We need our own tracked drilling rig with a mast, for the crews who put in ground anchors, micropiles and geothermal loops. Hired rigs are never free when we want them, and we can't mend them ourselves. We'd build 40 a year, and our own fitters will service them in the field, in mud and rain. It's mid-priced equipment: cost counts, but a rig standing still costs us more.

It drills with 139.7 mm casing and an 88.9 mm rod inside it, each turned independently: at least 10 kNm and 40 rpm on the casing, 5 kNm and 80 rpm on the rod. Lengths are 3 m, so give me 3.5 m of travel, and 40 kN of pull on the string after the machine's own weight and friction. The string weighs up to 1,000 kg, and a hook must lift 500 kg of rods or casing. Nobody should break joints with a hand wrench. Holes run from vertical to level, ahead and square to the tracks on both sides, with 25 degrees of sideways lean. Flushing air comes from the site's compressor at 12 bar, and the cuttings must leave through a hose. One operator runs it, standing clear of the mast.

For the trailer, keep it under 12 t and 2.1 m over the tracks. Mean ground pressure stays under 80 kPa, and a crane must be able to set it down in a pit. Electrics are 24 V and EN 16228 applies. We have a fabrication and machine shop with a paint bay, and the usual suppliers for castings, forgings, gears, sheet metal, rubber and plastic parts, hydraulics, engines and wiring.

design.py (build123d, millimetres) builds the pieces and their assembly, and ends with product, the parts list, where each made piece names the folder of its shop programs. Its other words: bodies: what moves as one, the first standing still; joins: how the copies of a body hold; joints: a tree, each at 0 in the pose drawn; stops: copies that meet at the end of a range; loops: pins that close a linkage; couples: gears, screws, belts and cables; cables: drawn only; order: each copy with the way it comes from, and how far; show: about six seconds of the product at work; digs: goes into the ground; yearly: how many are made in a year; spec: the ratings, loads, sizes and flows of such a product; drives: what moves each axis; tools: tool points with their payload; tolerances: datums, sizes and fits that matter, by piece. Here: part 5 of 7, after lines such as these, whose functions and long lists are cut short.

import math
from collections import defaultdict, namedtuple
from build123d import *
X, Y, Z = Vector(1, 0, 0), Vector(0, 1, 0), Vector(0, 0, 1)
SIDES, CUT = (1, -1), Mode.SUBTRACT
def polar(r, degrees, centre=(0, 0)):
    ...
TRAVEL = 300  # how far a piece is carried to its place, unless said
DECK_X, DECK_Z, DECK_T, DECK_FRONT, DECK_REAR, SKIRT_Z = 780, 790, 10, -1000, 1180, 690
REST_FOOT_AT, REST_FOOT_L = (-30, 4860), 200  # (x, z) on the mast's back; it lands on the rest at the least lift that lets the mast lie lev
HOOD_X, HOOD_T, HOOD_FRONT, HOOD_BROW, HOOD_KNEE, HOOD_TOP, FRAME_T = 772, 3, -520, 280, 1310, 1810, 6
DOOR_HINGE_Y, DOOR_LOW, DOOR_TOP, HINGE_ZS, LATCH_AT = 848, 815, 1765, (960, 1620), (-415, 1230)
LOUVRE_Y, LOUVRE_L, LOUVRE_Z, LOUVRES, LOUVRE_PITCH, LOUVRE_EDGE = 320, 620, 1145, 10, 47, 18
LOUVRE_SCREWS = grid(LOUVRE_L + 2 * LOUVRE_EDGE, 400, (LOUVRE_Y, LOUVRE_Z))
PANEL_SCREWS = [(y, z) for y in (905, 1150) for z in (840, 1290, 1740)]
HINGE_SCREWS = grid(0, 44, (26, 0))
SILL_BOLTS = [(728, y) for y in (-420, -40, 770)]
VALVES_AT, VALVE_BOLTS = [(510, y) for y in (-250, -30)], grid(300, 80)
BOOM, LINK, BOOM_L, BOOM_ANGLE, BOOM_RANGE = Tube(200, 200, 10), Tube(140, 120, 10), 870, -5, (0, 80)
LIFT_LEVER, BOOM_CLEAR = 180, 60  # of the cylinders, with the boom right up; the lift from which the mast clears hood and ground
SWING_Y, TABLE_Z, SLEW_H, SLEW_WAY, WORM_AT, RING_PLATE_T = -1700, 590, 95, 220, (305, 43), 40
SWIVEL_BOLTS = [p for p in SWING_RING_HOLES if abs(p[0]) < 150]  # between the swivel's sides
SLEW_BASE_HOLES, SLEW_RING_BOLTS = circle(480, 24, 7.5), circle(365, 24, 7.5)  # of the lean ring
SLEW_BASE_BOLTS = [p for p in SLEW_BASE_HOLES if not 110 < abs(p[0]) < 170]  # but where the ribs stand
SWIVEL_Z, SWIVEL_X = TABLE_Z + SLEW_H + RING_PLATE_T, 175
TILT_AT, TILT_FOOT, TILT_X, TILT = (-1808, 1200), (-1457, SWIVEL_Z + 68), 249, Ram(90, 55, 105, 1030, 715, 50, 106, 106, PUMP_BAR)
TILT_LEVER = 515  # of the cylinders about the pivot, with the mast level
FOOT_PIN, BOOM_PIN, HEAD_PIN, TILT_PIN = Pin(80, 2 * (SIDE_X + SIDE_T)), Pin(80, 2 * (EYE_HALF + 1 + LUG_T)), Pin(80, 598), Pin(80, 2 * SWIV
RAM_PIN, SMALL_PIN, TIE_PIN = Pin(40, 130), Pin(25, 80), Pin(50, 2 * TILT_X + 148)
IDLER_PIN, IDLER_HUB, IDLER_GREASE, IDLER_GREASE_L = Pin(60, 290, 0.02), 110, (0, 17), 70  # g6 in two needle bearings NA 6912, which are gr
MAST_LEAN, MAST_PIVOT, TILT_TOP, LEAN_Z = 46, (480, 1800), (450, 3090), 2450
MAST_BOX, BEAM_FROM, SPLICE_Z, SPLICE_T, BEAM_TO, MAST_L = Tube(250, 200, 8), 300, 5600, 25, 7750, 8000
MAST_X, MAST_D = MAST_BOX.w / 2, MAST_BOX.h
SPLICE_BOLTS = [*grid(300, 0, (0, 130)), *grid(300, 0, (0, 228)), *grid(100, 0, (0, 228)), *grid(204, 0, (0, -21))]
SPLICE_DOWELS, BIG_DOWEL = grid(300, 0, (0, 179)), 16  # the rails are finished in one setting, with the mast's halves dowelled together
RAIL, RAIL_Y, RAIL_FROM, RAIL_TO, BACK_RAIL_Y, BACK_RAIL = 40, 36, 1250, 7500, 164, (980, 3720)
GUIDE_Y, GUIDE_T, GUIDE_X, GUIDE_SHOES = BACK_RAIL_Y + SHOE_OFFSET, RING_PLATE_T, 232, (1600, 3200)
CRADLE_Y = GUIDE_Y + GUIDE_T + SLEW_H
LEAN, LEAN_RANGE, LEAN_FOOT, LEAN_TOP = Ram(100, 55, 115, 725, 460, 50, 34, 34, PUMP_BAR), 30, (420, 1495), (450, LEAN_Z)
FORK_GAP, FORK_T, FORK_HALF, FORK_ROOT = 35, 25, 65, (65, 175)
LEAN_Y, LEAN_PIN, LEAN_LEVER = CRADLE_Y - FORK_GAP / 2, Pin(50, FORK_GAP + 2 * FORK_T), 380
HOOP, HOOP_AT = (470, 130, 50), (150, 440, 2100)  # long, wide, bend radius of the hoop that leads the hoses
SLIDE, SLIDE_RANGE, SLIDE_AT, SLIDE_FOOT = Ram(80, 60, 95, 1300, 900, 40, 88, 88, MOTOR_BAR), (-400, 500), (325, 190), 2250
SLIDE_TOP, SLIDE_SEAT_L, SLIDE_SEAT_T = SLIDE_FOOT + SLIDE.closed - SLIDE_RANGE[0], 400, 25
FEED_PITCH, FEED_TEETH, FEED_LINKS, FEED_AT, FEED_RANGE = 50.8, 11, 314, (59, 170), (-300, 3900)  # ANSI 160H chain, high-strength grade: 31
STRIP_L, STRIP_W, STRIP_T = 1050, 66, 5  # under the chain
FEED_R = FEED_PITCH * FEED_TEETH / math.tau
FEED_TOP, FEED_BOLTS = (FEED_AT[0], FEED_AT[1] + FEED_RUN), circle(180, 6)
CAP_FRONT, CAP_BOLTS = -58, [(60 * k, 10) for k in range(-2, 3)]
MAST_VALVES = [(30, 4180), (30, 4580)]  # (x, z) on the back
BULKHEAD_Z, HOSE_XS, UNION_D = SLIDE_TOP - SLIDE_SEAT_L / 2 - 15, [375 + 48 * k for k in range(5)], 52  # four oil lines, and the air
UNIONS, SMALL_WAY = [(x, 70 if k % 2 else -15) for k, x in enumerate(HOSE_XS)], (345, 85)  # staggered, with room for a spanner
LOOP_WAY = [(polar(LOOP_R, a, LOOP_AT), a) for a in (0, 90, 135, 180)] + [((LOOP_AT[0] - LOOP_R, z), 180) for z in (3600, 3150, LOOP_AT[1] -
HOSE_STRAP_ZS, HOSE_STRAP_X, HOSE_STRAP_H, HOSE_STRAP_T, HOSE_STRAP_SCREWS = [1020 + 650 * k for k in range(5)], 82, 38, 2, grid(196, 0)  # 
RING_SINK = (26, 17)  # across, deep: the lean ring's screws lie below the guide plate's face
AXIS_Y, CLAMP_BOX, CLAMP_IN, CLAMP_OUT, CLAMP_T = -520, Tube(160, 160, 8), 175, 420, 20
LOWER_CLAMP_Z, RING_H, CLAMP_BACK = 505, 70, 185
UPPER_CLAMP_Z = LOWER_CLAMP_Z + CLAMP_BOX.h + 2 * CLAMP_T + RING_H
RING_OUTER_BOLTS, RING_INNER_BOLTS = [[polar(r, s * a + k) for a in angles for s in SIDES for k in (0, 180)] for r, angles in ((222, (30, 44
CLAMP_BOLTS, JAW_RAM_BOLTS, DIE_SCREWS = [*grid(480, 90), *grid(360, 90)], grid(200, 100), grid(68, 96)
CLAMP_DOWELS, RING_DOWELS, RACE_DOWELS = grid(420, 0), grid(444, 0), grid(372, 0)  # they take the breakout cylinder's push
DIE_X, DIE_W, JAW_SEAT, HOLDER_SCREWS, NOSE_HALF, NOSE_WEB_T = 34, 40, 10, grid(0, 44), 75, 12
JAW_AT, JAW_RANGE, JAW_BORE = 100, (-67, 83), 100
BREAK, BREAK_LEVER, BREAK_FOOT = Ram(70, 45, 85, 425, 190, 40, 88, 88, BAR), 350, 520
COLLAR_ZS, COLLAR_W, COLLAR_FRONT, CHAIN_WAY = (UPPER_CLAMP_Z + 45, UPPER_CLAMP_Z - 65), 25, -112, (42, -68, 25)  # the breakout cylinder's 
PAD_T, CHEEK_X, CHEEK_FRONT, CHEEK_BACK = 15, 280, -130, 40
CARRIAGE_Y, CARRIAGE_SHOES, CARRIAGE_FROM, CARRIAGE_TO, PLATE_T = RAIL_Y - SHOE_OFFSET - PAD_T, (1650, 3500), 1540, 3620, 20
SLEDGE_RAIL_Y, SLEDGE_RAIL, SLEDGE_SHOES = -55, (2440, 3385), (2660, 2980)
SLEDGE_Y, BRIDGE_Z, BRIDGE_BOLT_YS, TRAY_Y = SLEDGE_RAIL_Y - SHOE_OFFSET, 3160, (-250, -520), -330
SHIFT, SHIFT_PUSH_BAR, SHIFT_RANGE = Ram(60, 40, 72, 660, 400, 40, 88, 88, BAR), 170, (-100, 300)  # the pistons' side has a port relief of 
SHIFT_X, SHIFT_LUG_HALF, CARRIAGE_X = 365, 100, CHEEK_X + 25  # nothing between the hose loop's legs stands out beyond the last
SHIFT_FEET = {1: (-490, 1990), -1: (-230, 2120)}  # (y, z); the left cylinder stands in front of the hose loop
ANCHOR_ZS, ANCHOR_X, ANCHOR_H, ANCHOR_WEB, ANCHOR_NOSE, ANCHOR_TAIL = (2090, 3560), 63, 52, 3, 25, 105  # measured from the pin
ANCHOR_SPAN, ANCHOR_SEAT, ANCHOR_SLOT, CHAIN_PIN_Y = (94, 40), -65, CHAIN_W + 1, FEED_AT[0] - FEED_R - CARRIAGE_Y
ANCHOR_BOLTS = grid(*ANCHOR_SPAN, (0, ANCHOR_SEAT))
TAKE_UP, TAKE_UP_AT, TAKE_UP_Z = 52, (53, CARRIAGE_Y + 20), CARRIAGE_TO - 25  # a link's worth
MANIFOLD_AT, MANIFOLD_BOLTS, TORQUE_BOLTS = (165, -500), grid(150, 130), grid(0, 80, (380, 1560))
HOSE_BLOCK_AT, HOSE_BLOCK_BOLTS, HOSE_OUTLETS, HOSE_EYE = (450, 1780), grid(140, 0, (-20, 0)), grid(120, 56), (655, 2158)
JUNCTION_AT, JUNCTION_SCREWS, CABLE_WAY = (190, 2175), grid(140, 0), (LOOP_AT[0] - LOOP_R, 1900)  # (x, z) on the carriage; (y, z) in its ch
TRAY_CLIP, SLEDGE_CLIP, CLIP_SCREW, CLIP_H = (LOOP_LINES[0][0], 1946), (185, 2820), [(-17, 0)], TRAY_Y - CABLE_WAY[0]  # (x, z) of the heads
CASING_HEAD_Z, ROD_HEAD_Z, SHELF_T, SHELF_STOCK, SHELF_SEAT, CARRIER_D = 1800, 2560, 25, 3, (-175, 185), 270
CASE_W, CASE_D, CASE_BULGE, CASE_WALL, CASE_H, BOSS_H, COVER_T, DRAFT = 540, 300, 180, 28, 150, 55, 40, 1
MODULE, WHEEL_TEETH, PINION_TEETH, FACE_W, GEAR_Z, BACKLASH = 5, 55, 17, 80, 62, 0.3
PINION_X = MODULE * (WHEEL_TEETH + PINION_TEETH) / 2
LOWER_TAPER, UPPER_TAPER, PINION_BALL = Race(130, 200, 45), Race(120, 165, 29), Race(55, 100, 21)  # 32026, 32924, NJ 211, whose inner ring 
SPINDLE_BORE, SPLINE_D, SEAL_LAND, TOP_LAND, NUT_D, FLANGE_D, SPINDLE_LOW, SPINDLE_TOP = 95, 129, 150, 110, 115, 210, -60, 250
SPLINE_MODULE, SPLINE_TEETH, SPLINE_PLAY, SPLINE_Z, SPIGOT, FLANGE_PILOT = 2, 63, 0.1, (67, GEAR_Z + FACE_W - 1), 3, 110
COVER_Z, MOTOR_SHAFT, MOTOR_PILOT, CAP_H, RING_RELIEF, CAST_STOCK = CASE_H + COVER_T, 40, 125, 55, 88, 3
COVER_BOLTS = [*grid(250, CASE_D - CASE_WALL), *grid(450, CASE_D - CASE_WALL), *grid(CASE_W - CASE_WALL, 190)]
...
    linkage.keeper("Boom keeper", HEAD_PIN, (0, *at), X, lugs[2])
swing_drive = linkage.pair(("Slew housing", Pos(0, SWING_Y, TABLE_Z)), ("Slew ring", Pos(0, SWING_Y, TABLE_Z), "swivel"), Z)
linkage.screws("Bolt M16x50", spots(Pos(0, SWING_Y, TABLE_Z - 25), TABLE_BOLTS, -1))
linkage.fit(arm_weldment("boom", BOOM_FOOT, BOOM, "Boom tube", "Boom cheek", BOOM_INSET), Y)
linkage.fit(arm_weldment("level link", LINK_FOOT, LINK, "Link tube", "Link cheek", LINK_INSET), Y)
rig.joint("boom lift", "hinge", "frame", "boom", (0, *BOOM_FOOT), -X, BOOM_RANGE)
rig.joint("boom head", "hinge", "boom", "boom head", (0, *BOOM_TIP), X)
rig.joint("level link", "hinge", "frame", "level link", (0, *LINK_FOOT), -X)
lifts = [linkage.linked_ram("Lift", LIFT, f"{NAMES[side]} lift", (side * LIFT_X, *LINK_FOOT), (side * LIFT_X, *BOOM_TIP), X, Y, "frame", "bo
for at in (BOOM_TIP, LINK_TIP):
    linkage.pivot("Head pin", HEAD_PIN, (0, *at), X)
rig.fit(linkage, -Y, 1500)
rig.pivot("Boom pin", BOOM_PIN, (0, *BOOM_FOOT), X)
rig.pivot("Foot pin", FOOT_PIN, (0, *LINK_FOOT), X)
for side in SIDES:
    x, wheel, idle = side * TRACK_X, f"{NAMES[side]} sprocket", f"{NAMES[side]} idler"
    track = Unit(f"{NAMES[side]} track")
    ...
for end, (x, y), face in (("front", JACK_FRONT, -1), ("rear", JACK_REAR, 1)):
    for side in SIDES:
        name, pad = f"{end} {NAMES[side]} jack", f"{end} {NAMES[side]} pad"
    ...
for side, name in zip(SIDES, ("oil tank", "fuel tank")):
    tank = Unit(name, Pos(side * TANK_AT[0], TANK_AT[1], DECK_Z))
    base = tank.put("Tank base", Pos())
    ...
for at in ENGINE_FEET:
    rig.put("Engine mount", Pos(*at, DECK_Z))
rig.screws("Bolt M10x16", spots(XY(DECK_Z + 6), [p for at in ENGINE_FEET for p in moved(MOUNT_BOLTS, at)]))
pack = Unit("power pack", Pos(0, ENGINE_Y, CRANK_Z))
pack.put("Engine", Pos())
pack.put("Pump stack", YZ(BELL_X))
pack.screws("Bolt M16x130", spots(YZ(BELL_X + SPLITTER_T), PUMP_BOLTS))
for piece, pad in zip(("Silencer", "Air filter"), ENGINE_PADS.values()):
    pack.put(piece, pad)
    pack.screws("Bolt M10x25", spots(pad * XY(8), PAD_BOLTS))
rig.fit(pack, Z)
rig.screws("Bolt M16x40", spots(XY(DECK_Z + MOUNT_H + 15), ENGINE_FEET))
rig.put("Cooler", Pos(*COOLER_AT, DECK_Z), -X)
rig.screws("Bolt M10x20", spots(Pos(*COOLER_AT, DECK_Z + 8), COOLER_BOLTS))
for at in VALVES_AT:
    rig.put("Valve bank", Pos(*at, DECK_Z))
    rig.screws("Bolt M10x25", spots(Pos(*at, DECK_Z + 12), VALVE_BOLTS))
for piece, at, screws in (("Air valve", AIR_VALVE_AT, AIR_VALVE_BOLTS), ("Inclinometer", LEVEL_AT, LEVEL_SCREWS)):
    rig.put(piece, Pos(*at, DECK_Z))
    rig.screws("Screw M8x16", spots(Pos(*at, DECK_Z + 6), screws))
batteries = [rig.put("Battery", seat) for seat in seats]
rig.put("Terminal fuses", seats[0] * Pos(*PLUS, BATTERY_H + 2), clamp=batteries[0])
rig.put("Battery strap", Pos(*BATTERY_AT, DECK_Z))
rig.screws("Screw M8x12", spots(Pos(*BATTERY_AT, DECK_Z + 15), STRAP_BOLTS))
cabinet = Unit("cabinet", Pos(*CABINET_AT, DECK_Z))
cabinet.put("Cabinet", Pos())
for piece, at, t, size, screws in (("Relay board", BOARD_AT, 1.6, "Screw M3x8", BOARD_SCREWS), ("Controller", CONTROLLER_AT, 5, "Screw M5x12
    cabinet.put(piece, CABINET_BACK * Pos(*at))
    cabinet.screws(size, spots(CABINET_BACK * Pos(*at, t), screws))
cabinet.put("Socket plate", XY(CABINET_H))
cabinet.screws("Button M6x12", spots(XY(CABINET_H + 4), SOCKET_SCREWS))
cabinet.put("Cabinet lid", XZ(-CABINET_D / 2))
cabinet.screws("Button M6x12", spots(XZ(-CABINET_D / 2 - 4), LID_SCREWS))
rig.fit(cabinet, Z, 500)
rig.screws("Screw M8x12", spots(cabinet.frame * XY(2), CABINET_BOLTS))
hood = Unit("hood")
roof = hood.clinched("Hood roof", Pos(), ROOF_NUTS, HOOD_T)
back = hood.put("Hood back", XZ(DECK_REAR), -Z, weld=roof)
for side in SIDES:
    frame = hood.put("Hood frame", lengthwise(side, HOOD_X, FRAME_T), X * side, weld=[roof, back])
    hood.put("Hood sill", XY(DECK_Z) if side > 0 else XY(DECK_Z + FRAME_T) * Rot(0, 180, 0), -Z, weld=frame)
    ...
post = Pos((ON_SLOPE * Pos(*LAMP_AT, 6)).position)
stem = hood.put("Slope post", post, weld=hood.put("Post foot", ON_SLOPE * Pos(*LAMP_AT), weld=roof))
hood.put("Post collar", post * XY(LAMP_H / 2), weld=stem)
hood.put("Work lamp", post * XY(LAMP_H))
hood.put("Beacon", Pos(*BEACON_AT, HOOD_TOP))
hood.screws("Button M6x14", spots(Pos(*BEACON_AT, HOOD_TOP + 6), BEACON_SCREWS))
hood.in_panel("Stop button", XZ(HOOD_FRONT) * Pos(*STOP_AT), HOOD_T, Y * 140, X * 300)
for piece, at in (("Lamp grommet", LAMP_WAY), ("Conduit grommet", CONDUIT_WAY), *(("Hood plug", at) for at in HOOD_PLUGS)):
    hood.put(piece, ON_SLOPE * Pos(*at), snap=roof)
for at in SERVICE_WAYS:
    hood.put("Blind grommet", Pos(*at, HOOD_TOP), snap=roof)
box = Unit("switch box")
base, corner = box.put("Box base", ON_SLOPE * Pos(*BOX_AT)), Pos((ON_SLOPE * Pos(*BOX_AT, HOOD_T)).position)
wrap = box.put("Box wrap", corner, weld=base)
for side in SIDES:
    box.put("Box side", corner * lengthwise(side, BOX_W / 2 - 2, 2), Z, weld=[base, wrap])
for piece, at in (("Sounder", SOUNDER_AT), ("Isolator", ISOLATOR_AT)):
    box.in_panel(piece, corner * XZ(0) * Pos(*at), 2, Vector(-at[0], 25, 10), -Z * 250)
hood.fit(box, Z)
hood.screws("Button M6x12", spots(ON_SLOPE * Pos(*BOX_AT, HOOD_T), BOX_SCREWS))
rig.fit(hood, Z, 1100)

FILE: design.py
for side in SIDES:
    rig.screws("Bolt M10x16", spots(XY(DECK_Z + FRAME_T), [(side * x, y) for x, y in SILL_BOLTS]), via=[Z * 80, X * side * 200])
    name, inside = f"{NAMES[side]} door", HOOD_X + FRAME_T
    skin = YZ(side * (inside + HOOD_T))
    rig.put("Side panel", lengthwise(side, inside, HOOD_T), X * side)
    rig.screws("Button M6x10", spots(skin, PANEL_SCREWS, side))
    grille, door = Unit(name + " grille", body=name), Unit(name, body=name)
    ends = [aim((side * inside, LOUVRE_Y + k * LOUVRE_L / 2, LOUVRE_Z), Z * k * side, Y * k) for k in SIDES]
    rail = grille.clinched("Louvre rail", ends[0], [ends[0] * hole for hole in RAIL_NUTS], HOOD_T)
    slats = [grille.put("Louvre slat", aim((side * (inside - 10), LOUVRE_Y, LOUVRE_Z + LOUVRE_PITCH * (k - (LOUVRES - 1) / 2)), (side, 0, 1.1), Y), -Y, weld=rail) for k in range(LOUVRES)]
    grille.clinched("Louvre rail", ends[1], [ends[1] * hole for hole in RAIL_NUTS], HOOD_T, -Y, weld=slats)
    door.clinched("Door", lengthwise(side, inside, HOOD_T), spots(skin, DOOR_NUTS, side), HOOD_T)
    door.fit(grille, -X * side)
    door.screws("Button M6x12", spots(skin, LOUVRE_SCREWS, side))
    latch = aim((side * (inside + HOOD_T), *LATCH_AT), X * side)
    catch = door.pair(("Latch body", latch), ("Latch key", latch, name + " latch"), X * side)
    door.put("Panel nut", latch * XY(-HOOD_T) * OVER)
    hinges = [aim((side * (inside + HOOD_T + 8), DOOR_HINGE_Y, z), Z * side, Y) for z in HINGE_ZS]
    for hinge in hinges:
        leaves = door.pair(("Hinge leaf", hinge, "frame"), ("Door leaf", hinge), X * side)
        door.screws("Button M6x12", spots(hinge * XZ(4), [(-x, z) for x, z in HINGE_SCREWS]))
    rig.fit(door, X * side)
    rig.screws("Button M6x14", [spot for hinge in hinges for spot in spots(hinge * XZ(4), HINGE_SCREWS)])
    rig.put("Latch tongue", latch * XY(-TONGUE_AT - 4), [-X * side * HOOD_X, -Y * 500], name + " latch")
    rig.screws("Button M6x8", [latch * XY(-TONGUE_AT - 4) * OVER], name + " latch", [-X * side * (HOOD_X - 20), -Y * 500])
    rig.joint(name, "hinge", "frame", name, hinges[0].position, Z * side, (0, 90), after={name + " latch": 180}, holds_by=leaves)
    rig.joint(name + " latch", "hinge", name, name + " latch", latch.position, X, holds_by=catch)
    stops.append({"joint": name, "at": 90, "between": leaves})

# Swivel and cradle
MAST = Pos(0, *TILT_AT) * Rot(-MAST_LEAN, 0, 0) * Pos(0, -MAST_PIVOT[0], -MAST_PIVOT[1])
swivel = Unit("swivel", body="swivel")
base = swivel.put("Swivel base", Pos(0, SWING_Y, SWIVEL_Z - RING_PLATE_T))
web = swivel.put("Swivel web", XZ(SWING_Y - 60), Z, weld=base)
cheeks = [swivel.put("Swivel side", lengthwise(side, SWIVEL_X, 20), Z, weld=[base, web]) for side in SIDES]
lugs = [swivel.put("Tie lug", lengthwise(side, TIE_PIN.grip / 2 - 20, 20) * Pos(*TILT_FOOT), Z, weld=base) for side in SIDES]
swivel.keeper("Pin keeper", TILT_PIN, (0, *TILT_AT), X, cheeks[0])
swivel.keeper("Pin keeper", TIE_PIN, (0, *TILT_FOOT), X, lugs[0])
rig.fit(swivel, Z)
rig.screws("Bolt M16x65", spots(Pos(0, SWING_Y, SWIVEL_Z), SWIVEL_BOLTS), "swivel")
rig.joint("side swing", "hinge", "boom head", "swivel", (0, SWING_Y, TABLE_Z + 50), Z, (-95, 95), after={"boom lift": BOOM_CLEAR, "console arm": 90})
drive("side swing", swing_drive, SLEW_TORQUE, 3)

cradle = Unit("cradle", MAST, "cradle")
plate = cradle.put("Cradle plate", XZ(CRADLE_Y + 20))
webs = [cradle.put("Cradle web", XY(z), Y, weld=plate) for z in (1930, LEAN_Z - 280, LEAN_Z + 268)]
ribs = [cradle.put("Cradle rib", lengthwise(side, 125, 25), Y, weld=[plate, *webs]) for side in SIDES]
top = cradle.put("Cradle top", XY(CRADLE_TOP), Y, weld=[plate, *ribs])
lugs = [cradle.put("Cradle lug", lengthwise(side, x, 20), Y, weld=[plate, top]) for x in (SWIVEL_X, TIE_PIN.grip / 2 - 20) for side in SIDES]
cradle.keeper("Pin keeper", TIE_PIN, (0, *TILT_TOP), X, lugs[2])
lean_ends = [(x, LEAN_Y, z) for x, z in (LEAN_FOOT, LEAN_TOP)]
lean_arm = cradle.put("Lean arm", XZ(CRADLE_Y), weld=plate)
forks = [cradle.put("Lean fork", XZ(y) * Pos(*LEAN_FOOT) * Rot(0, 0, 90), X, weld=lean_arm) for y in (CRADLE_Y - FORK_GAP, CRADLE_Y + FORK_T)]
cradle.keeper("Pin keeper", LEAN_PIN, lean_ends[0], Y, forks[1])
cradle.put("Hose hoop", Pos(HOOP_AT), X, weld=ribs[0])
cradle.bushes("Large bush", (0, *MAST_PIVOT), X, SWIVEL_X - 1, cradle.put("Tilt eye", aim((0, *MAST_PIVOT), X), travel=360, weld=ribs))
rig.fit(cradle, Z)
rig.pivot("Tilt pin", TILT_PIN, (0, *TILT_AT), X, "swivel")
rig.joint("mast tilt", "hinge", "swivel", "cradle", (0, *TILT_AT), X, (MAST_LEAN - 90, MAST_LEAN), after={"boom lift": BOOM_CLEAR})
tilt_top = cradle.point(0, *TILT_TOP)
tilts = [rig.linked_ram("Tilt", TILT, f"{NAMES[side]} tilt", (side * TILT_X, *TILT_FOOT), tuple(tilt_top + X * side * TILT_X), X, [(0, 130, -15), (0, 200, 60)], "swivel", "cradle") for side in SIDES]
drive("mast tilt", tilts[0], 2 * push(TILT.bore, TILT.bar) * TILT_LEVER / 1000, 3)
rig.pivot("Tie pin", TIE_PIN, (0, *TILT_FOOT), X, "swivel")
rig.pivot("Tie pin", TIE_PIN, tilt_top, X, "cradle", cradle.way(Y))

# Mast
mast = Unit("mast", MAST, "mast")
lower = mast.put("Lower beam", Pos(0, MAST_D / 2, BEAM_FROM))
splice = mast.put("Splice flange", XY(SPLICE_Z - SPLICE_T), weld=lower)
for k in range(5):
    mast.put("Wear strip", XZ(0) * Pos(0, BEAM_FROM + 10 + k * STRIP_L), weld=lower)
collars = [mast.put("Breakout bracket", XY(z), -Z, travel=600, weld=lower) for z in COLLAR_ZS]
feet = {}
for side in SIDES:
    mast.put("Lower rail", on_wall(side, MAST_X, RAIL_Y, RAIL_FROM), X * side, weld=lower)
    mast.put("Back rail", on_wall(side, MAST_X, BACK_RAIL_Y, BACK_RAIL[0]), X * side, weld=lower)
    mast.put("Rail stop", aim((side * MAST_X, RAIL_Y, RAIL_FROM - 12.5 - side * 12.5), Z * side, X * side), X * side, weld=lower)
    feet[side] = mast.put("Foot cheek", lengthwise(side, MAST_X, 20), X * side, weld=[lower, collars[1]])
mast.put("Mast foot", XY(-25), -Z, weld=feet.values())
webs = [mast.put("Nose web", XY(LOWER_CLAMP_Z + z), -Y, weld=[lower, *feet.values()]) for z in (-NOSE_HALF, NOSE_HALF - NOSE_WEB_T)]
mount_face = XZ(MOUNT_Y + 20) * Pos(0, LOWER_CLAMP_Z)
mount = mast.put("Clamp mount", mount_face, weld=[*feet.values(), *webs])
seat = mast.put("Slide seat", YZ(MAST_X) * Pos(SLIDE_AT[1], SLIDE_TOP), weld=[lower, mast.put("Slide strap", XZ(MAST_D + 20), Y, weld=lower)])
mast.lugs("Slide lug", (*SLIDE_AT, SLIDE_TOP), Y, X, 90, 20, seat)
mast.put("Hose bulkhead", XY(BULKHEAD_Z), X, weld=[lower, seat])
seat = aim((REST_FOOT_AT[0], MAST_D, REST_FOOT_AT[1]), Y)
mast.put("Rest sole", seat * XY(REST_FOOT_L), weld=mast.put("Rest foot", seat, weld=lower))
root = mast.put("Arm root", aim((-MAST_X, ARM_HUB[1], ARM_Z), -X), weld=lower)
mast.put("Arm gusset", aim((-MAST_X, ARM_HUB[1] + 5, ARM_Z - ARM_ROOT.h / 2), -Y, -X), -Z, weld=[lower, root])
for side in SIDES:
    mast.put("Arm fork", XY(ARM_Z + side * (ARM_ROOT.h + 15) / 2 - 7.5), Z * side, weld=root)
mast.lugs("Arm lug", (*ARM_FOOT, ARM_Z), Z, Y, 60, 10, root)
valve_seats = [aim((x, MAST_D + 20, z), Y, Z) for x, z in MAST_VALVES]
mast.put("Valve seat", valve_seats[1] * XY(-20), weld=lower)
extension = Unit("mast extension", MAST, "mast")
upper = extension.put("Upper beam", Pos(0, MAST_D / 2, SPLICE_Z + SPLICE_T))
extension.put("Splice flange", XY(SPLICE_Z), -Z, weld=upper)
heads = []
for side in SIDES:
    extension.put("Upper rail", on_wall(side, MAST_X, RAIL_Y, SPLICE_Z), X * side, weld=upper)
    extension.put("Rail stop", aim((side * MAST_X, RAIL_Y, RAIL_TO + 12.5 - side * 12.5), Z * side, X * side), X * side, weld=upper)
    heads.append(extension.put("Head cheek", lengthwise(side, MAST_X, 20), X * side, weld=upper))
extension.put("Mast cap", XY(MAST_L), weld=heads)
extension.keeper("Pin keeper", IDLER_PIN, (0, *FEED_TOP), X, heads[0], Z)
winch_seat = aim((0, MAST_D + 20, WINCH_Z), Y)
extension.put("Winch seat", winch_seat * XY(-20), weld=upper)
post = aim((-MAST_X, *MAST_LAMP_AT), -X, -Y)
extension.put("Lamp post", post, weld=upper)
for k in range(2):
    extension.put("Wear strip", XZ(0) * Pos(0, SPLICE_Z + SPLICE_T + 10 + k * STRIP_L), weld=upper)
for at in SPLICE_DOWELS:
    mast.put("Dowel 16x40", Pos(*at, SPLICE_Z - 20), press=splice)
mast.fit(extension, Z)
for x, y in SPLICE_BOLTS:
    mast.screws("Bolt M16x70", [Pos(x, y, SPLICE_Z + SPLICE_T)], via=[(2 * x, 2 * y - MAST_D, 0)])
mast.step([mast.copy("Nut M16", spot) for spot in spots(XY(SPLICE_Z - SPLICE_T), SPLICE_BOLTS, -1)], -Z, 30)
for x, y in UNIONS:
    mast.put("Bulkhead union", Pos(x, y, BULKHEAD_Z))
    mast.put("Union nut", Pos(x, y, BULKHEAD_Z) * OVER)
mast.put("Work lamp", post * XY(POST_L))
for z in HOSE_STRAP_ZS:
    seat = aim((0, MAST_D, z), Y)
    mast.put("Hose strap", seat)
    mast.screws("Button M6x10", spots(seat * XY(HOSE_STRAP_T), HOSE_STRAP_SCREWS))
for seat in valve_seats:
    mast.put("Valve bank", seat)
    mast.screws("Bolt M10x25", spots(seat * XY(12), VALVE_BOLTS))

# Feed
axle = aim((MAST_X + 20, *FEED_AT), X, -Z)
sprocket = mast.put("Feed sprocket", axle * XY(-MAST_X - 20), Y, "feed sprocket")
feed_drive = mast.pair(("Feed motor", axle * Rot(0, 0, 90)), ("Feed shaft", axle, "feed sprocket"), X, 350)
joins.append([sprocket, feed_drive[1], "press"])
mast.put("Feed bearing", aim((-MAST_X - 20, *FEED_AT), -X))
for side in SIDES:
    mast.screws("Bolt M16x40", spots(YZ(side * (MAST_X + 40)), moved(FEED_BOLTS, FEED_AT), side))
idler = mast.put("Feed idler", aim((0, *FEED_TOP), X, Z), Y, "feed idler")
mast.pivot("Idler pin", IDLER_PIN, (0, *FEED_TOP), X, flat=Z)
mast.put("Grease nipple", aim((IDLER_PIN.grip / 2, *FEED_TOP), X, Z) * Pos(*IDLER_GREASE), travel=20)
chain = mast.put("Feed chain", axle * XY(-MAST_X - 20), "wound")  # drawn through the beam and pinned to the anchors
mast.put("Chain guard", XY(MAST_L) * XZ(CAP_FRONT))
mast.screws("Bolt M10x20", spots(XY(MAST_L) * XZ(CAP_FRONT - 6), CAP_BOLTS))
mast.joint("feed sprocket", "hinge", "mast", "feed sprocket", (0, *FEED_AT), -X)
mast.joint("feed idler", "hinge", "mast", "feed idler", (0, *FEED_TOP), -X)
couples.append({"follows": "feed idler", "drive": "feed sprocket", "between": [idler, sprocket], "belt": chain})

# Guide, in which the mast slides
shoes(mast, MAST_X, BACK_RAIL_Y, GUIDE_SHOES, 1, "guide")
guide = Unit("guide", MAST, "guide")
plate = guide.put("Guide plate", XZ(GUIDE_Y + GUIDE_T))
flanges = [guide.put("Guide flange", lengthwise(side, GUIDE_X, 25), X * side, weld=plate) for side in SIDES]
joins.append([guide.lugs("Ram lug", (*SLIDE_AT, SLIDE_FOOT), Y, X, 90, 20, flanges[0])[0], plate, "weld"])
fork = plate
for y in (GUIDE_Y + GUIDE_T + FORK_GAP, CRADLE_Y):
    fork = guide.put("Lean fork", XZ(y + FORK_T) * Pos(*LEAN_TOP), Y, weld=guide.put("Fork block", XZ(y) * Pos(*LEAN_TOP), Y, weld=fork))
guide.keeper("Pin keeper", LEAN_PIN, lean_ends[1], Y, fork)
lean_seat = aim((0, CRADLE_Y, LEAN_Z), -Y, Z)
guide.pair(("Lean ring", lean_seat, "cradle"), ("Lean race", lean_seat), Y)
guide.screws("Screw M16x50", spots(lean_seat * XY(SLEW_H + GUIDE_T - RING_SINK[1]), SLEW_RING_BOLTS))
mast.fit(guide, Y)
mast.screws("Bolt M16x65", spots(XZ(GUIDE_Y + GUIDE_T), shoe_holes(MAST_X, GUIDE_SHOES), -1), "guide")
slide_drive = mast.ram("Slide", (*SLIDE_AT, SLIDE_FOOT), (*SLIDE_AT, SLIDE_TOP), -Y, X, "guide", "mast")
mast.pivot("Ram pin", RAM_PIN, (*SLIDE_AT, SLIDE_FOOT), Y, "guide")
mast.pivot("Ram pin", RAM_PIN, (*SLIDE_AT, SLIDE_TOP), Y)
mast.joint("side lean", "hinge", "cradle", "guide", (0, CRADLE_Y - 50, LEAN_Z), Y, (-LEAN_RANGE, LEAN_RANGE), after={"boom lift": BOOM_CLEAR, "mast tilt": MAST_LEAN, "console arm": 90})
mast.joint("mast slide", "slide", "guide", "mast", (0, BACK_RAIL_Y, LEAN_Z), Z, SLIDE_RANGE)
drive("mast slide", slide_drive, push(SLIDE.bore, SLIDE.bar), 50)


# Clamps
def clamp(name, frame, body):
    unit = Unit(name, MAST * frame, body)
    deck = unit.put("Clamp deck", XY(-CLAMP_BOX.h / 2 - CLAMP_T))
    back = unit.put("Clamp back", XZ(CLAMP_BACK + 25), Z, weld=deck)
    tubes = [unit.put("Clamp box", aim((side * CLAMP_IN, 0, 0), X * side), Z, weld=deck) for side in SIDES]
    for side, tube in zip(SIDES, tubes):
        unit.put("Clamp web", lengthwise(side, 260, 20), Z, weld=[back, tube])
        unit.put("Clamp end", aim((side * CLAMP_OUT, 0, 0), X * side), weld=tube)
    unit.put("Clamp deck", XY(CLAMP_BOX.h / 2), weld=[back, *tubes])  # the ring's screws are driven through its holes
    if body != "mast":
        unit.lugs("Long lug", (0, BREAK_LEVER, 0), Z, Y, 90, 20, back)
    for side in SIDES:
        label, face = f"{name} jaw {len(places['Jaw ram']) % 2 + 1}", aim((side * JAW_AT, 0, 0), -X * side)
        jaw, foot = Unit(label, unit.frame, label), aim((side * (CLAMP_OUT + 20), 0, 0), -X * side)
        jaw.put("Jaw holder", face * XY(-25))
        for turn in (0, 180):
            jaw.put("Jaw die", face * Rot(0, 0, turn))
        jaw.screws("Screw M8x35", spots(face * XY(-25), DIE_SCREWS, -1))
        parts = jaw.pair(("Jaw barrel", foot, body), ("Jaw ram", face * XY(-25)), X * side)
        jaw.screws("Screw M12x45", spots(face, HOLDER_SCREWS))
        unit.fit(jaw, X * side, 420)
        unit.screws("Bolt M16x40", spots(foot * XY(-20), JAW_RAM_BOLTS, -1))
        unit.joint(label, "slide", body, label, (side * 240, 0, 0), X * side, JAW_RANGE, after={"feed": 1000})
        drive(label, parts, push(JAW_BORE), 30)
    return unit


clamps = Unit("clamps", MAST * Pos(0, AXIS_Y), "mast")
ring_z = LOWER_CLAMP_Z + CLAMP_BOX.h / 2 + CLAMP_T
clamps.fit(clamp("lower clamp", Pos(0, AXIS_Y, LOWER_CLAMP_Z) * Rot(0, 180, 0), "mast"))
turntable = Unit("clamp ring", clamps.frame * XY(ring_z), "mast")
ring, race = turntable.pair(("Clamp ring", Pos()), ("Clamp race", Pos(), "upper clamp"), Z)
for below, above in zip(RING_DOWELS, RACE_DOWELS):
    turntable.put("Dowel 16x40", Pos(*below, 21) * OVER, press=ring)
    turntable.put("Dowel 16x40", Pos(*above, RING_H - 21), body="upper clamp", press=race)
clamps.fit(turntable, Z)
for x, y in RING_OUTER_BOLTS:
    clamps.screws("Screw M12x40", [Pos(x, y, ring_z - CLAMP_T) * OVER], via=[-X * x, -Z * TRAVEL])
clamps.fit(clamp("upper clamp", Pos(0, AXIS_Y, UPPER_CLAMP_Z), "upper clamp"), Z)
for x, y in RING_INNER_BOLTS:
    clamps.screws("Screw M12x40", [Pos(x, y, ring_z + RING_H + CLAMP_T)], "upper clamp", [-X * x, Z * TRAVEL])
mast.fit(clamps, -Y)
for spot in spots(mount_face * XY(40), CLAMP_DOWELS, -1):
    mast.put("Dowel 16x40", spot, press=mount)
mast.screws("Bolt M20x50", spots(mount_face, CLAMP_BOLTS, -1))
mast.joint("breakout", "hinge", "mast", "upper clamp", (0, AXIS_Y, ring_z + RING_H / 2), Z, (-15, 15))
ends = [(x, AXIS_Y + BREAK_LEVER, UPPER_CLAMP_Z) for x in (BREAK_FOOT, 0)]
drive("breakout", mast.linked_ram("Breakout", BREAK, "breakout", *ends, Z, X, "mast", "upper clamp"), push(BREAK.bore) * BREAK_LEVER / 1000 * 0.9, 10)
for at, body in zip(ends, ("mast", "upper clamp")):
    mast.pivot("Ram pin", RAM_PIN, at, Z, body)

# Rotary heads
def rotary_head(name, z, case, motor, torque, speed):
    head, spindle = Unit(name + " head", MAST * Pos(0, AXIS_Y, z), case), name + " spindle"
    pinions, seats = [f"{name} pinion {k}" for k in (1, 2)], [Pos(side * PINION_X, 0) for side in SIDES]

    def bearing(unit, rings, at, way, seat, body):
        inner, outer = unit.pair((rings[0], at, body), (rings[1], at), way)
        joins.append([outer, seat, "press"])
        return inner

    housing = head.put("Head housing", Pos())
    for seat in PLUG_SEATS:
        head.put("Drain plug", seat, travel=30)
    cones = [bearing(head, ("Lower cone", "Lower cup"), XY(SPIGOT), -Z, housing, spindle)]
    carrier = Unit(name + " seal", head.frame, case)
    carrier.put("Lower seal", XY(-15), press=carrier.put("Seal carrier", Pos()))
    head.fit(carrier, -Z)
    head.screws("Screw M12x45", spots(XY(-25), CARRIER_SCREWS, -1))
    head.put("Spindle", Pos(), -Z, spindle, 330, press=cones)
    head.put("Wheel spacer", XY(CONE_TOP), body=spindle)
    for seat in seats:
        head.put("Pinion outer ring", seat * XY(PINION_LOW), press=housing)
    wheel, gears = head.put("Gear wheel", XY(GEAR_Z), body=spindle), []
    for seat, body in zip(seats, pinions):  # NJ bearings come apart: the inner rings are pressed on at the bench, and slide into their rollers
        pinion = Unit(body, head.frame * seat, body)
        gears.append(pinion.put("Pinion", Pos()))
        for level, way in ((PINION_LOW, -Z), (CASE_H, Z)):
            pinion.put("Pinion inner ring", XY(level), way, press=gears[-1])
        head.fit(pinion, Z)
    head.put("Preload sleeve", XY(GEAR_Z + FACE_W), body=spindle)
    for piece, at in zip(("Dowel 8x40", "Diamond pin"), COVER_DOWELS):  # the diamond pin's relief points at the dowel
        head.put(piece, aim((*at, CASE_H - DOWEL_DEPTH), Z, Vector(at)), press=housing)
    lid = Unit(name + " cover", head.frame, case)
    cover = lid.put("Head cover", XY(CASE_H))
    for seat in seats:
        lid.put("Pinion outer ring", seat * XY(CASE_H), -Z, press=cover)
    head.fit(lid, Z)
    head.screws("Screw M12x60", spots(XY(COVER_Z), COVER_BOLTS))
    bearing(head, ("Upper cone", "Upper cup"), XY(NUT_Z - UPPER_TAPER.width), Z, cover, spindle)
    head.put("Spindle nut", XY(NUT_Z), body=spindle)
    cap = Unit(name + " cap", head.frame, case)
    cap.put("Upper seal", XY(COVER_Z + CAP_H - 8) * OVER, press=cap.put("Spindle cap", XY(COVER_Z)))
    head.fit(cap, Z)
    head.screws("Screw M10x70", spots(XY(COVER_Z + CAP_H), CAP_SCREWS))
    head.put("Speed sensor", Pos(*SENSOR_AT, COVER_Z))
    for z, bleeds in ((CASE_H, COVER_BLEEDS), (COVER_Z, CAP_BLEEDS)):
        for seat in bleeds:
            head.put("Bleed plug", XY(z) * seat, travel=15)
    head.put("Drive flange", Pos(), -Z, spindle)
    head.screws("Screw M16x50", spots(XY(HUB_FROM), FLANGE_BOLTS, -1), spindle)
    head.joint(name + " rotation", "hinge", case, spindle, (0, 0, 22), Z)
    for seat, body, gear in zip(seats, pinions, gears):
        parts = head.pair((motor, seat * XY(COVER_Z)), (motor + " shaft", seat * XY(COVER_Z), body), Z)
        head.screws("Screw M12x35", spots(seat * XY(COVER_Z + 18), MOTOR_BOLTS))
        head.joint(body, "hinge", case, body, (seat * XY(GEAR_Z)).position, Z)
        couples.append({"follows": body, "drive": name + " rotation", "ratio": -WHEEL_TEETH / PINION_TEETH, "between": [gear, wheel]})
    head.put("Oil pot", Pos(*POT_AT, COVER_Z))
    drive(name + " rotation", parts, 2 * torque * WHEEL_TEETH / PINION_TEETH * 0.97, speed, False)
    return head


# Carriage, with the casing head
shoes(mast, MAST_X, RAIL_Y, CARRIAGE_SHOES, -1, "carriage")
carriage = Unit("carriage", MAST, "carriage")
shift_ends = {side: [(side * SHIFT_X, y, z + run) for run in (0, SHIFT.closed - SHIFT_RANGE[0])] for side, (y, z) in SHIFT_FEET.items()}
plate = carriage.put("Carriage plate", XZ(CARRIAGE_Y))
shelf = carriage.put("Lower shelf", Pos(0, AXIS_Y, CASING_HEAD_Z - SHELF_T), -Y, weld=plate)
cheeks = {side: carriage.put("Left cheek" if side > 0 else "Carriage cheek", lengthwise(side, CHEEK_X, 20), X * side, weld=[plate, shelf]) for side in SIDES}
top = carriage.put("Carriage top", XZ(CARRIAGE_Y), weld=cheeks.values())
carriage.put("Carriage end", XY(CARRIAGE_TO), weld=[top, *cheeks.values()])
for side in SIDES:
    carriage.put("Sledge rail", on_wall(-side, -CHEEK_X, SLEDGE_RAIL_Y, SLEDGE_RAIL[0]), -Y, weld=cheeks[side])
    carriage.lugs("Shift lug", shift_ends[side][0], Y, X * side, 90, 20, cheeks[side])
    for z, base in zip(CARRIAGE_SHOES, (plate, top)):
        carriage.put("Shoe pad", aim((side * (MAST_X + RAIL / 2), CARRIAGE_Y, z), Y, X * side), weld=base)
carriage.put("Hose horn", XZ(TRAY_Y + 18), Y, weld=carriage.put("Hose tray", Pos(), X, weld=cheeks[1]))
take_ups = [Pos(side * TAKE_UP_AT[0], TAKE_UP_AT[1], TAKE_UP_Z) for side in SIDES]
for seat in take_ups:
    carriage.put("Take-up block", seat, Y, weld=top)
anchors = []
for z, turn in zip(ANCHOR_ZS, (180, 0)):
    anchor = Pos(0, CARRIAGE_Y, z) * Rot(0, turn, 0)
    anchors.append(carriage.put("Chain anchor", anchor, Y))
    for side, keeper in zip(SIDES, KEEPERS):
        carriage.put("Chain pin", anchor * aim((side * ANCHOR_X, CHAIN_PIN_Y, 0), X * side), travel=40, press=anchors[-1])
        carriage.put("Small cap", anchor * keeper, travel=20)
        carriage.screws("Bolt M10x25", [anchor * keeper * XY(8)])
    seats = spots(anchor * XZ(-PLATE_T), ANCHOR_BOLTS)
    carriage.step([carriage.copy("Washer M16", seat) for seat in seats], -Y, 20)
    carriage.screws("Bolt M16x45", [seat * XY(3) for seat in seats])
for seat in take_ups:  # they push the upper anchor down its slots, which tightens the chain
    carriage.put("Nut M16", seat * XY(25), travel=20)
    carriage.screws("Bolt M16x130", [seat * XY(ANCHOR_ZS[1] + ANCHOR_NOSE + 130 - TAKE_UP_Z)])
carriage.put("Hose block", XZ(TRAY_Y) * Pos(*HOSE_BLOCK_AT))
carriage.screws("Bolt M12x25", spots(XZ(TRAY_Y + 6), moved(HOSE_BLOCK_BOLTS, HOSE_BLOCK_AT), -1))
for piece, seat, screws in (("Junction box", XZ(CARRIAGE_Y - PLATE_T) * Pos(*JUNCTION_AT), JUNCTION_SCREWS), ("Cable clip", XZ(TRAY_Y) * Pos(*TRAY_CLIP), CLIP_SCREW)):
    carriage.put(piece, seat, travel=40)
    carriage.screws("Screw M6x12", spots(seat * XY(3), screws))
mast.fit(carriage, -Y)
mast.screws("Bolt M16x60", spots(XZ(CARRIAGE_Y - PLATE_T), shoe_holes(MAST_X, CARRIAGE_SHOES)), "carriage")
mast.joint("feed", "slide", "mast", "carriage", (0, RAIL_Y, CARRIAGE_SHOES[0]), Z, FEED_RANGE, after={"rod arm": ARM_RANGE[0]})
couples.append({"follows": "feed sprocket", "drive": "feed", "ratio": math.degrees(1 / FEED_R), "between": [sprocket, anchors[0]], "belt": chain})
drive("feed", feed_drive, 6000 / FEED_R * 1000, 500)
casing_head = rotary_head("casing", CASING_HEAD_Z, "carriage", "Casing motor", 1900, 270)
casing_head.put("Speed valve", Pos(*VALVE_AT, COVER_Z))
casing_head.screws("Screw M10x30", spots(Pos(*VALVE_AT, COVER_Z + 15), VALVE_SCREWS))
mast.fit(casing_head, Z, 500)
mast.screws("Bolt M16x50", spots(Pos(0, AXIS_Y, CASING_HEAD_Z - SHELF_T), CASE_BOLTS, -1), "carriage")
diverter = Unit("diverter", casing_head.frame, "casing spindle")
mandrel = diverter.pair(("Diverter body", Pos(), "carriage"), ("Diverter mandrel", Pos()), Z)[1]
diverter.put("Rod packing", XY(HUB_TO) * OVER, Z, press=mandrel)
diverter.put("Outlet cap", OUTLET_MOUTH, body="outlet cap", travel=50)
CAP_OFF = 10 * 360
diverter.joint("outlet cap", "screw", "carriage", "outlet cap", (OUTLET_MOUTH * XY(-OUTLET_THREAD / 2)).position, Plane(OUTLET).z_dir, (0, CAP_OFF), pitch=OUTLET_PITCH, comes_out=True)
mast.fit(diverter, -Z)
mast.screws("Bolt M12x25", spots(XZ(TRAY_Y + 6), TORQUE_BOLTS, -1), "carriage")
guard = Unit("guard", MAST, "carriage")
guard.put("Guard chin", XY(GUARD_Z - 3), -Z, weld=guard.put("Head guard", XY(GUARD_Z)))
mast.fit(guard, -Y)
for side in SIDES:
    mast.screws("Screw M8x16", [aim((side * (CHEEK_X + 3), y, CASING_HEAD_Z - SHELF_T / 2), X * side) for y in GUARD_SCREW_YS], "carriage")

for at, angle in LOOP_WAY[2::3]:  # they bind the hoses to a band, which bends only in the loop's plane
    mast.put("Clamp bar", aim((0, *at), (0, *polar(1, angle + 90))), X, "carriage")

# Sledge, with the rod head
shoes(mast, -CHEEK_X, SLEDGE_RAIL_Y, SLEDGE_SHOES, -1, "sledge")
sledge = Unit("sledge", MAST, "sledge")
plate = sledge.put("Sledge plate", XZ(SLEDGE_Y))
shelf = sledge.put("Upper shelf", Pos(0, AXIS_Y, ROD_HEAD_Z - SHELF_T), -Y, weld=plate)
cheeks = {side: sledge.put("Sledge cheek", lengthwise(side, CHEEK_X, 20), -Y, weld=[plate, shelf]) for side in SIDES}
for side in SIDES:
    sledge.lugs("Sledge lug", shift_ends[side][1], Y, X * side, 90, 20, cheeks[side])
seat = XZ(SLEDGE_Y - PLATE_T) * Pos(*SLEDGE_CLIP)
sledge.put("Cable clip", seat)
sledge.screws("Screw M6x12", spots(seat * XY(3), CLIP_SCREW))
mast.fit(sledge, -Y)
mast.screws("Bolt M16x45", spots(XZ(SLEDGE_Y - PLATE_T), shoe_holes(-CHEEK_X, SLEDGE_SHOES)), "sledge")
for side, ends in shift_ends.items():
    shift_drive = mast.ram("Shift", *ends, -Y * side, X * side, "carriage", "sledge")
    for at, body in zip(ends, ("carriage", "sledge")):
        mast.pivot("Ram pin", RAM_PIN, at, -Y, body)
drive("head shift", shift_drive, 2 * min(pull(SHIFT), push(SHIFT.bore, SHIFT_PUSH_BAR)), 50)
mast.joint("head shift", "slide", "carriage", "sledge", (0, SLEDGE_RAIL_Y, SLEDGE_SHOES[0]), Z, SHIFT_RANGE)
rod_head = rotary_head("rod", ROD_HEAD_Z, "sledge", "Rod motor", 950, 540)
rod_head.pair(("Flushing swivel", XY(COVER_Z + CAP_H)), ("Swivel stem", XY(SPINDLE_TOP), "rod spindle"), Z)
for spot in spots(XY(COVER_Z + CAP_H + 15), SWIVEL_SCREWS):
    rod_head.screws("Screw M8x25", [spot])
rod_head.put("Saver sub", Pos(), -Z, "rod spindle")
mast.fit(rod_head, Z, 950)
mast.screws("Bolt M16x50", spots(Pos(0, AXIS_Y, ROD_HEAD_Z - SHELF_T), CASE_BOLTS, -1), "sledge")
mast.put("Valve bridge", XY(BRIDGE_Z), body="sledge")
mast.screws("Screw M10x30", spots(XY(BRIDGE_Z + 15), [(side * (CHEEK_X + 10), y) for side in SIDES for y in BRIDGE_BOLT_YS]), "sledge")
for side in SIDES:
    seat = Pos(side * MANIFOLD_AT[0], MANIFOLD_AT[1], BRIDGE_Z + 15)
    mast.put("Head manifold", seat, body="sledge")
    mast.screws("Screw M10x30", spots(seat * XY(15), MANIFOLD_BOLTS), "sledge")
for piece, z in (("Drive rod", ROD_TOP), ("Drill rod", ROD_JOINT)):
    mast.put(piece, Pos(0, AXIS_Y, z), -Z, "rod spindle", z + 100)
for piece, z in (("Casing sub", CASING_TOP), ("Casing", CASING_JOINT), ("Casing crown", CASING_END)):
    mast.put(piece, Pos(0, AXIS_Y, z), -Z, "casing spindle", z + 100)

# Rod arm
arm = Unit("rod arm", MAST * XY(ARM_Z), "rod arm")
bow = arm.put("Arm bow", Pos())
arm.put("Arm cap", ARM_ENDS[1], weld=bow)
arm.put("Buffer seat", ARM_BUFFER, weld=bow)
for side in SIDES:
    arm.put("Knee plate", Pos(*KNEE_CENTRE, side * (ARM_TUBE.h + KNEE_T) / 2 - KNEE_T / 2), Z * side, weld=bow)
cranks = [arm.put("Arm crank", XY(side * (ARM_TUBE.h + 10) / 2 - 5), Z * side, weld=bow) for side in SIDES]
arm.bushes("Small bush", (*ARM_HUB, 0), Z, ARM_ROOT.h / 2 - 1, arm.put("Arm hub", Pos(*ARM_HUB), weld=cranks), 80)
arm.put("Arm buffer", ARM_BUFFER * XY(15))
mast.fit(arm, [-X * 200, -Y * 600])
mast.pivot("Ram pin", RAM_PIN, (*ARM_HUB, ARM_Z), Z)
mast.joint("rod arm", "hinge", "mast", "rod arm", (*ARM_HUB, ARM_Z), Z, ARM_RANGE)
drive("rod arm", mast.linked_ram("Arm", ARM, "arm", (*ARM_FOOT, ARM_Z), (*ARM_CRANK, ARM_Z), Z, Y, "mast", "rod arm"), push(ARM.bore, ARM.bar) * 0.08, 15)
mast.pivot("Small pin", SMALL_PIN, (*ARM_FOOT, ARM_Z), -Z)
mast.pivot("Small pin", SMALL_PIN, (*ARM_CRANK, ARM_Z), Z, "rod arm")


# Winch and jib. The rope runs over a swivelling fairlead on the mast's top and another on the jib, so that it follows the jib's slew.
def fairlead(unit, at, way, across, turn):
    foot = aim(at, way, across)
    unit.pair(("Flag foot", foot), ("Flag head", aim(at, way, Vector(polar(1, turn)))), way)
    unit.screws("Screw M12x30", spots(foot * XY(12), FLAG_BOLTS))


winch = mast.pair(("Winch frame", winch_seat), ("Winch drum", aim((0, WINCH_Y, WINCH_Z), X), "winch"), Y)
mast.screws("Bolt M16x35", spots(winch_seat * XY(15), WINCH_BOLTS))
mast.joint("winch", "hinge", "mast", "winch", (0, WINCH_Y, WINCH_Z), X)
fairlead(mast, (*CROWN_AT, MAST_L + 20), Z, Y, FLAG_TURNS[0])
jib_seat = Pos(*JIB_AT, JIB_Z)
actuator = Unit("jib actuator", MAST * jib_seat, "mast")
jib_drive = actuator.pair(("Jib actuator", Pos()), ("Jib shaft", Pos(), "jib"), Z)
for at in JIB_DOWELS:
    actuator.put("Dowel 16x40", Pos(*at, -JIB_DOWEL_DEPTH), body="jib", press=jib_drive[1])
mast.fit(actuator, -X)
drive("jib slew", jib_drive, 6000, 10)
mast.screws("Bolt M16x40", spots(jib_seat * ACTUATOR_FOOT * XY(-20), JIB_FOOT_BOLTS, -1))
mast.joint("jib slew", "hinge", "mast", "jib", (*JIB_AT, JIB_Z - 100), Z, JIB_RANGE, after={"boom lift": BOOM_CLEAR, "mast tilt": MAST_LEAN})
jib = Unit("jib", MAST * jib_seat, "jib")
rise = Vector(-math.cos(math.radians(JIB_ANGLE)), 0, math.sin(math.radians(JIB_ANGLE)))

boom_line = aim((JIB_ROOT[0], 0, 15 + JIB_ROOT[1]), rise, -Y)
base = jib.put("Jib base", Pos())
cheeks = [jib.put("Jib cheek", XY(15) * XZ(side * (JIB_OUTER.w + 10) / 2 + 5), Z, weld=base) for side in SIDES]
tube = jib.put("Jib tube", boom_line, weld=cheeks)
jib.frame *= boom_line
jib.lugs("Small lug", (0, *JIB_RAM_AT), X, -Y, 60, 10, tube)
jib.put("Flag seat", XY(JIB_GUIDE[1]), weld=tube)
jib.put("Jib hoop", aim((JIB_OUTER.w / 2, 0, JIB_HOOP_Z), -Y, X), X, weld=tube)
fairlead(jib, (0, *JIB_GUIDE), -Z, X, FLAG_TURNS[1])
reach = Unit("jib extension", jib.frame, "jib extension")
end = reach.put("Jib end", XY(JIB_INNER_L), weld=reach.put("Jib extension", Pos()))
cheeks = [reach.put("Jib head", lengthwise(side, 30, 10), Z, weld=end) for side in SIDES]
for angle in GUARD_ANGLES:
    reach.put("Rope guard", aim((0, *polar(GUARD_R, angle, (0, JIB_SHEAVE))), (0, *polar(1, angle))), weld=cheeks)
reach.put("Rope guide", aim((0, *ROPE_MOUTH), (0, *polar(1, ROPE_DOWN))), weld=cheeks)
reach.keeper("Pin keeper", SMALL_PIN, (0, 0, JIB_SHEAVE), -X, cheeks[1])
reach.put("Sheave", aim((0, 0, JIB_SHEAVE), X), Y)
ends = [aim((side * SMALL_PIN.grip / 2, 0, JIB_SHEAVE), X * side) for side in SIDES]
reach.put("Load pin", ends[1], travel=SMALL_PIN.grip + 10)  # it weighs the hook's load
reach.put("Small cap", ends[0], travel=20)
reach.screws("Bolt M10x25", [ends[0] * XY(8)])
jib.fit(reach, Z, JIB_TAIL + JIB_OUTER_L + 60)
ends = [(0, JIB_RAM_AT[0], JIB_RAM_AT[1] + run) for run in (0, JIB.closed)]
drive("jib reach", jib.ram("Jib", *ends, -X, -Y, "jib", "jib extension"), push(JIB.bore, JIB.bar), 50)
for at, body in zip(ends, ("jib", "jib extension")):
    jib.pivot("Small pin", SMALL_PIN, at, X, body)
jib.joint("jib reach", "slide", "jib", "jib extension", (0, 0, JIB_OUTER_L / 2), Z, (0, JIB.stroke))
mast.fit(jib, Z)
mast.screws("Screw M12x35", spots(jib_seat * XY(15), JIB_BOLTS), "jib")
rig.fit(mast, mast.way(-Y), 500)
for x, z in SLEW_BASE_BOLTS:
    over_ribs = mast.way(Y) * (20 if abs(x) > SWIVEL_X else 450 if z > 0 else 220)
    rig.screws("Bolt M16x45", spots(MAST * XZ(CRADLE_Y + 20), [(x, LEAN_Z + z)], -1), "cradle", [over_ribs, X * math.copysign(600, x)])
ends = [tuple(mast.point(*at)) for at in lean_ends]
drive("side lean", rig.linked_ram("Lean", LEAN, "lean", *ends, mast.way(-Y), X, "cradle", "guide"), pull(LEAN) * LEAN_LEVER / 1000, 3)
for at, body in zip(ends, ("cradle", "guide")):
    rig.pivot("Lean pin", LEAN_PIN, at, mast.way(Y), body)
rope_off = jib.point(0, *ROPE_MOUTH)
rig.put("Hook", Pos(rope_off - Z * HOOK_DROP), -Z, "hook")
rig.joint("hoist", "cord", "jib extension", "hook", rope_off, -Z, HOIST_RANGE, after={"boom lift": BOOM_RANGE[1], "mast tilt": MAST_LEAN, "mast slide": SLIDE_RANGE[1]})
couples.append({"follows": "hoist", "drive": "winch", "ratio": math.pi * DRUM_D / 360, "drum": winch[1]})
drive("winch", winch, 10000 * DRUM_D / 2000, 290)

# Console, on two links with locking swivels
rig.put("Park switch", Pos(*CONSOLE_ROOT, DECK_Z + SEAT_T) * Pos(*PARK_SWITCH_AT), travel=30)
at, below, z, console_links = CONSOLE_ROOT, "frame", DECK_Z + SEAT_T, []
foot_angles = (CONSOLE_ANGLES[0] + LOCK_TURN, CONSOLE_ANGLES[0], CONSOLE_ANGLES[1])
head_angles = (*CONSOLE_ANGLES, CONSOLE_ANGLES[1] + LOCK_TURN)
for name, foot, angle in zip(("console arm", "console forearm", "console"), foot_angles, head_angles):
    lock = rig.pair(("Swivel foot", Pos(*at, z) * Rot(0, 0, foot), below), ("Swivel head", Pos(*at, z) * Rot(0, 0, angle), name), Z)
    rig.screws("Screw M12x30", spots(Pos(*at, z + 14) * Rot(0, 0, foot), LOCK_BASE_BOLTS), below)
    rig.joint(name, "hinge", below, name, (*at, z + 35), Z, (foot - angle - LOCK_TURN, foot - angle + LOCK_TURN), holds_by=lock)
    pad = Pos(*at, z + LOCK_H) * Rot(0, 0, angle)
    if name != "console":
        link = Unit(name, pad, name)
        tube = link.put("Console link", aim((100, 0, LOCK_PAD_T + CONSOLE_ARM.h / 2), X))
        for end in (Pos(), Pos(CONSOLE_L, 0) * Rot(0, 0, 180)):
            link.put("Arm pad", end, -Z, weld=tube)
        rig.fit(link, Z, 100)
        console_links.append((name, at, angle, z + LOCK_H + LOCK_PAD_T + CONSOLE_ARM.h + 10))
    else:
        console = Unit(name, Pos(at[0] - CONSOLE_MOUNT[0], at[1] - CONSOLE_MOUNT[1], CONSOLE_Z), name)
        back = console.clinched("Console back", XZ(3), HATCH_NUTS, 3)
        bands = [console.put(piece, Pos(), Y, weld=back) for piece in ("Console floor", "Console hood")] + [console.clinched("Console desk", Pos(), LEVER_NUTS, 3, Y, weld=back)]
        front = console.put("Console front", XZ(CONSOLE_D), Y, weld=bands)
        bracket = console.put("Console bracket", YZ(-BRACKET_T), -X, weld=[back, front, bands[1]])
        console.put("Console pad", Pos(*CONSOLE_MOUNT, z + LOCK_H - CONSOLE_Z), -X, weld=bracket)
        console.put("Guard rail", Pos(639.5 + BRACKET_T, 30, GUARD_RAIL_Z), X, weld=console.put("Rail seat", YZ(639.5), weld=bands[2]))
        console.put("Lamp post", Pos(CONSOLE_LAMP_AT), -X, weld=bands[1])
        console.put("Console rib", XZ(0), weld=back)
        console.put("Console ledge", XY(CONSOLE[5][1]), -Y, weld=[back, bracket])
        console.put("Desk lamp", Pos(CONSOLE_LAMP_AT) * XY(POST_L))
        for spot in spots(XY(DESK_Z), LEVERS_AT):
            console.put("Lever", spot)
            console.screws("Button M6x14", spots(spot * XY(6), LEVER_SCREWS))
        console.in_panel("Stop button", Pos(*CONSOLE_STOP, DESK_Z), 3, Vector(HATCH_AT[0] - CONSOLE_STOP[0], 0, -40), -Y * 400)
        for spot in (XZ(CONSOLE_D) * Pos(*at) * Rot(0, 180, 0) for at in GAUGES_AT):
            console.put("Gauge", spot)
            console.screws("Screw M3x6", spots(spot * XY(2), GAUGE_SCREWS))
        console.put("Console hatch", XZ(0) * Pos(*HATCH_AT))
        console.screws("Button M6x12", spots(XZ(-3) * Pos(*HATCH_AT), HATCH_SCREWS))
        rig.fit(console, Z, 400)
    rig.screws("Screw M12x45", spots(pad * XY(LOCK_PAD_T), LOCK_TOP_BOLTS), name)
    at, below, z = polar(CONSOLE_L, angle, at), name, z + LOCK_H + LOCK_PAD_T


# Hoses and cables. But for the heads, the two lines of a cylinder or motor are drawn as one twin hose;
# charge lines, case drains, pilot lines and end fittings are left out
#
# Oil: each head has a closed circuit with a pump of its own, which gives 188 l/min; a head takes 183 l/min at its full speed, 6 m/s in DN25.
# The third pump gives 148 l/min to four valve banks, of which the feed takes 129 at most, and back through DN32, cooler and the tank's filter.
# Two banks stand on the deck, for boom, tracks and jacks; two ride on the mast, for clamps, feed, slide, head shift, rod arm, winch and jib.
# Both heads can have their full torque or their full speed at once; where they ask both, the controller slows them to the engine's 100 kW.
# Air: the site's compressor, flushing valve, standing loop, swivel, rod, with hoses and couplings for 25 bar; the cuttings leave by the casing, the diverter and the site's discharge hose.
# 24 V from two batteries of 12 V, 75 Ah in series, and an alternator of 55 A, through the terminal's fuses and the isolator's two poles:
# - 250 A, 50 mm2: starter, its start relay's contact and alternator, back through the engine block;
# - 30 A, 4 mm2: relay board J1 (three poles each way), 23 A with everything on, back by its own lead;
# - J2, 10 A: controller and sensors, 6.5 A in all. Its outputs (2 A each) drive the two head pumps, the speed valve, the two head manifolds
#   (0.8 A each), the beacon, the horn, on J9 the board's relays and, through the safety relay's third contact, the flushing valve (0.5 A);
# - J3, 7.5 A: the banks' actuators (0.8 A, six at a time), which the controller sets by CAN;
# - J4, 5 A: safety relay, 0.5 A, with both stop buttons in its two channels, and through its first contact (6 A) the banks' pilot dump valves, 3.2 A;
# - J5, 5 A: its second contact, and back on J10 to the board's RUN rail. This alone feeds the head pumps' cut-offs (J10, 1.6 A),
#   the fuel solenoid (J7, 3 A, relay K2) and the start relay's coil (J8, 2 A, K3, only while the engine is cranked);
# - J6, 7.5 A, K1: three lamps, 4 A.
# On a stop, whatever the controller does, all spools and both pumps centre, the spring brakes close, the cylinders lock, the flushing valve
# shuts and vents its hose, and the diesel stops. Nothing starts again until the relay is reset on the console.
# The controller's inputs: the safety relay's signal contact, two speed sensors, the tanks' level senders, the jacks' pressure switches, the console
# arm's park switch and, by CAN, the levers, the deck's inclinometer, the load pin of the jib's sheave, the stroke sensors of boom, tilt, lean,
# slide, rod arm and jib, and the encoders of swing, feed, jib and winch.
# From them it keeps each axis in its range, holds to the order of moves that the joints name, and stops a move that would leave less
# than 5 degrees to tipping on the jacks or 10 on the tracks (EN 16228): the rig drills with the boom right up, and trams with the boom
# at 60 degrees of lift and the mast level on its rest, slid 375 forward.
# It also keeps the mast off the slew drive, the front jacks and the hood: within 35 degrees of upright the mast swings 10 degrees each way at most,
# swung further it rises no higher than that, and swung at all it leans only the way that takes its foot away from the rig.
# The hook's load, as weighed, counts in this, and hoisting is such a move: the winch stops at 550 kg, and sooner where the pose asks it
# (at 240 kg with the mast leaned right over toward the jib, the jib out and the feed at the top). Lowering stays free.
# With the mast level, swung square to the tracks and slid right forward, the rule ends the feed at 1900.
# The conduit over the hood's shelf carries all wires to the mast. One cable in the standing loop takes them on to the carriage's junction box,
# which serves the casing head, and another, with a bight for the head shift, from there to the rod head.
cables = []


def port(copy, at, way=Z):
    """Where a line leaves a copy, in the piece's own frame."""
    piece, _, number = copy.rpartition("-")
    place = places[piece][int(number) - 1]
    return next(body for body, names in bodies.items() if copy in names), (place * Pos(*at)).position, (place * Pos(Vector(way))).position - place.position


def via(unit, body, *points):
    return [(body, unit.point(*at)) for at in points]


def straight(run):
    """Two points between which a line lies straight."""
    return [(body, at, run[1][1] - run[0][1]) for body, at in run]


def cable(d, start, *between, end, finish="black rubber"):
    """A line from port to port; at each point between, it runs the mean way of its neighbours."""
    stations = [start, *(station for run in between for station in run), end]
    steps = [(b[1] - a[1]).normalized() for a, b in zip(stations, stations[1:])]
    ways = [start[2], *(s[2] if s[2:] else a + b for s, a, b in zip(stations[1:], steps, steps[1:])), -end[2]]
    cables.append({"d": d, "finish": finish, "through": [[s[0], [round(c, 1) for c in s[1]], [round(c, 3) for c in way.normalized()]] for s, way in zip(stations, ways)]})


def section(bank, k, row=0):
    return port(f"Valve bank-{bank}", (*VALVE_PORTS[2 * k + row], 163))
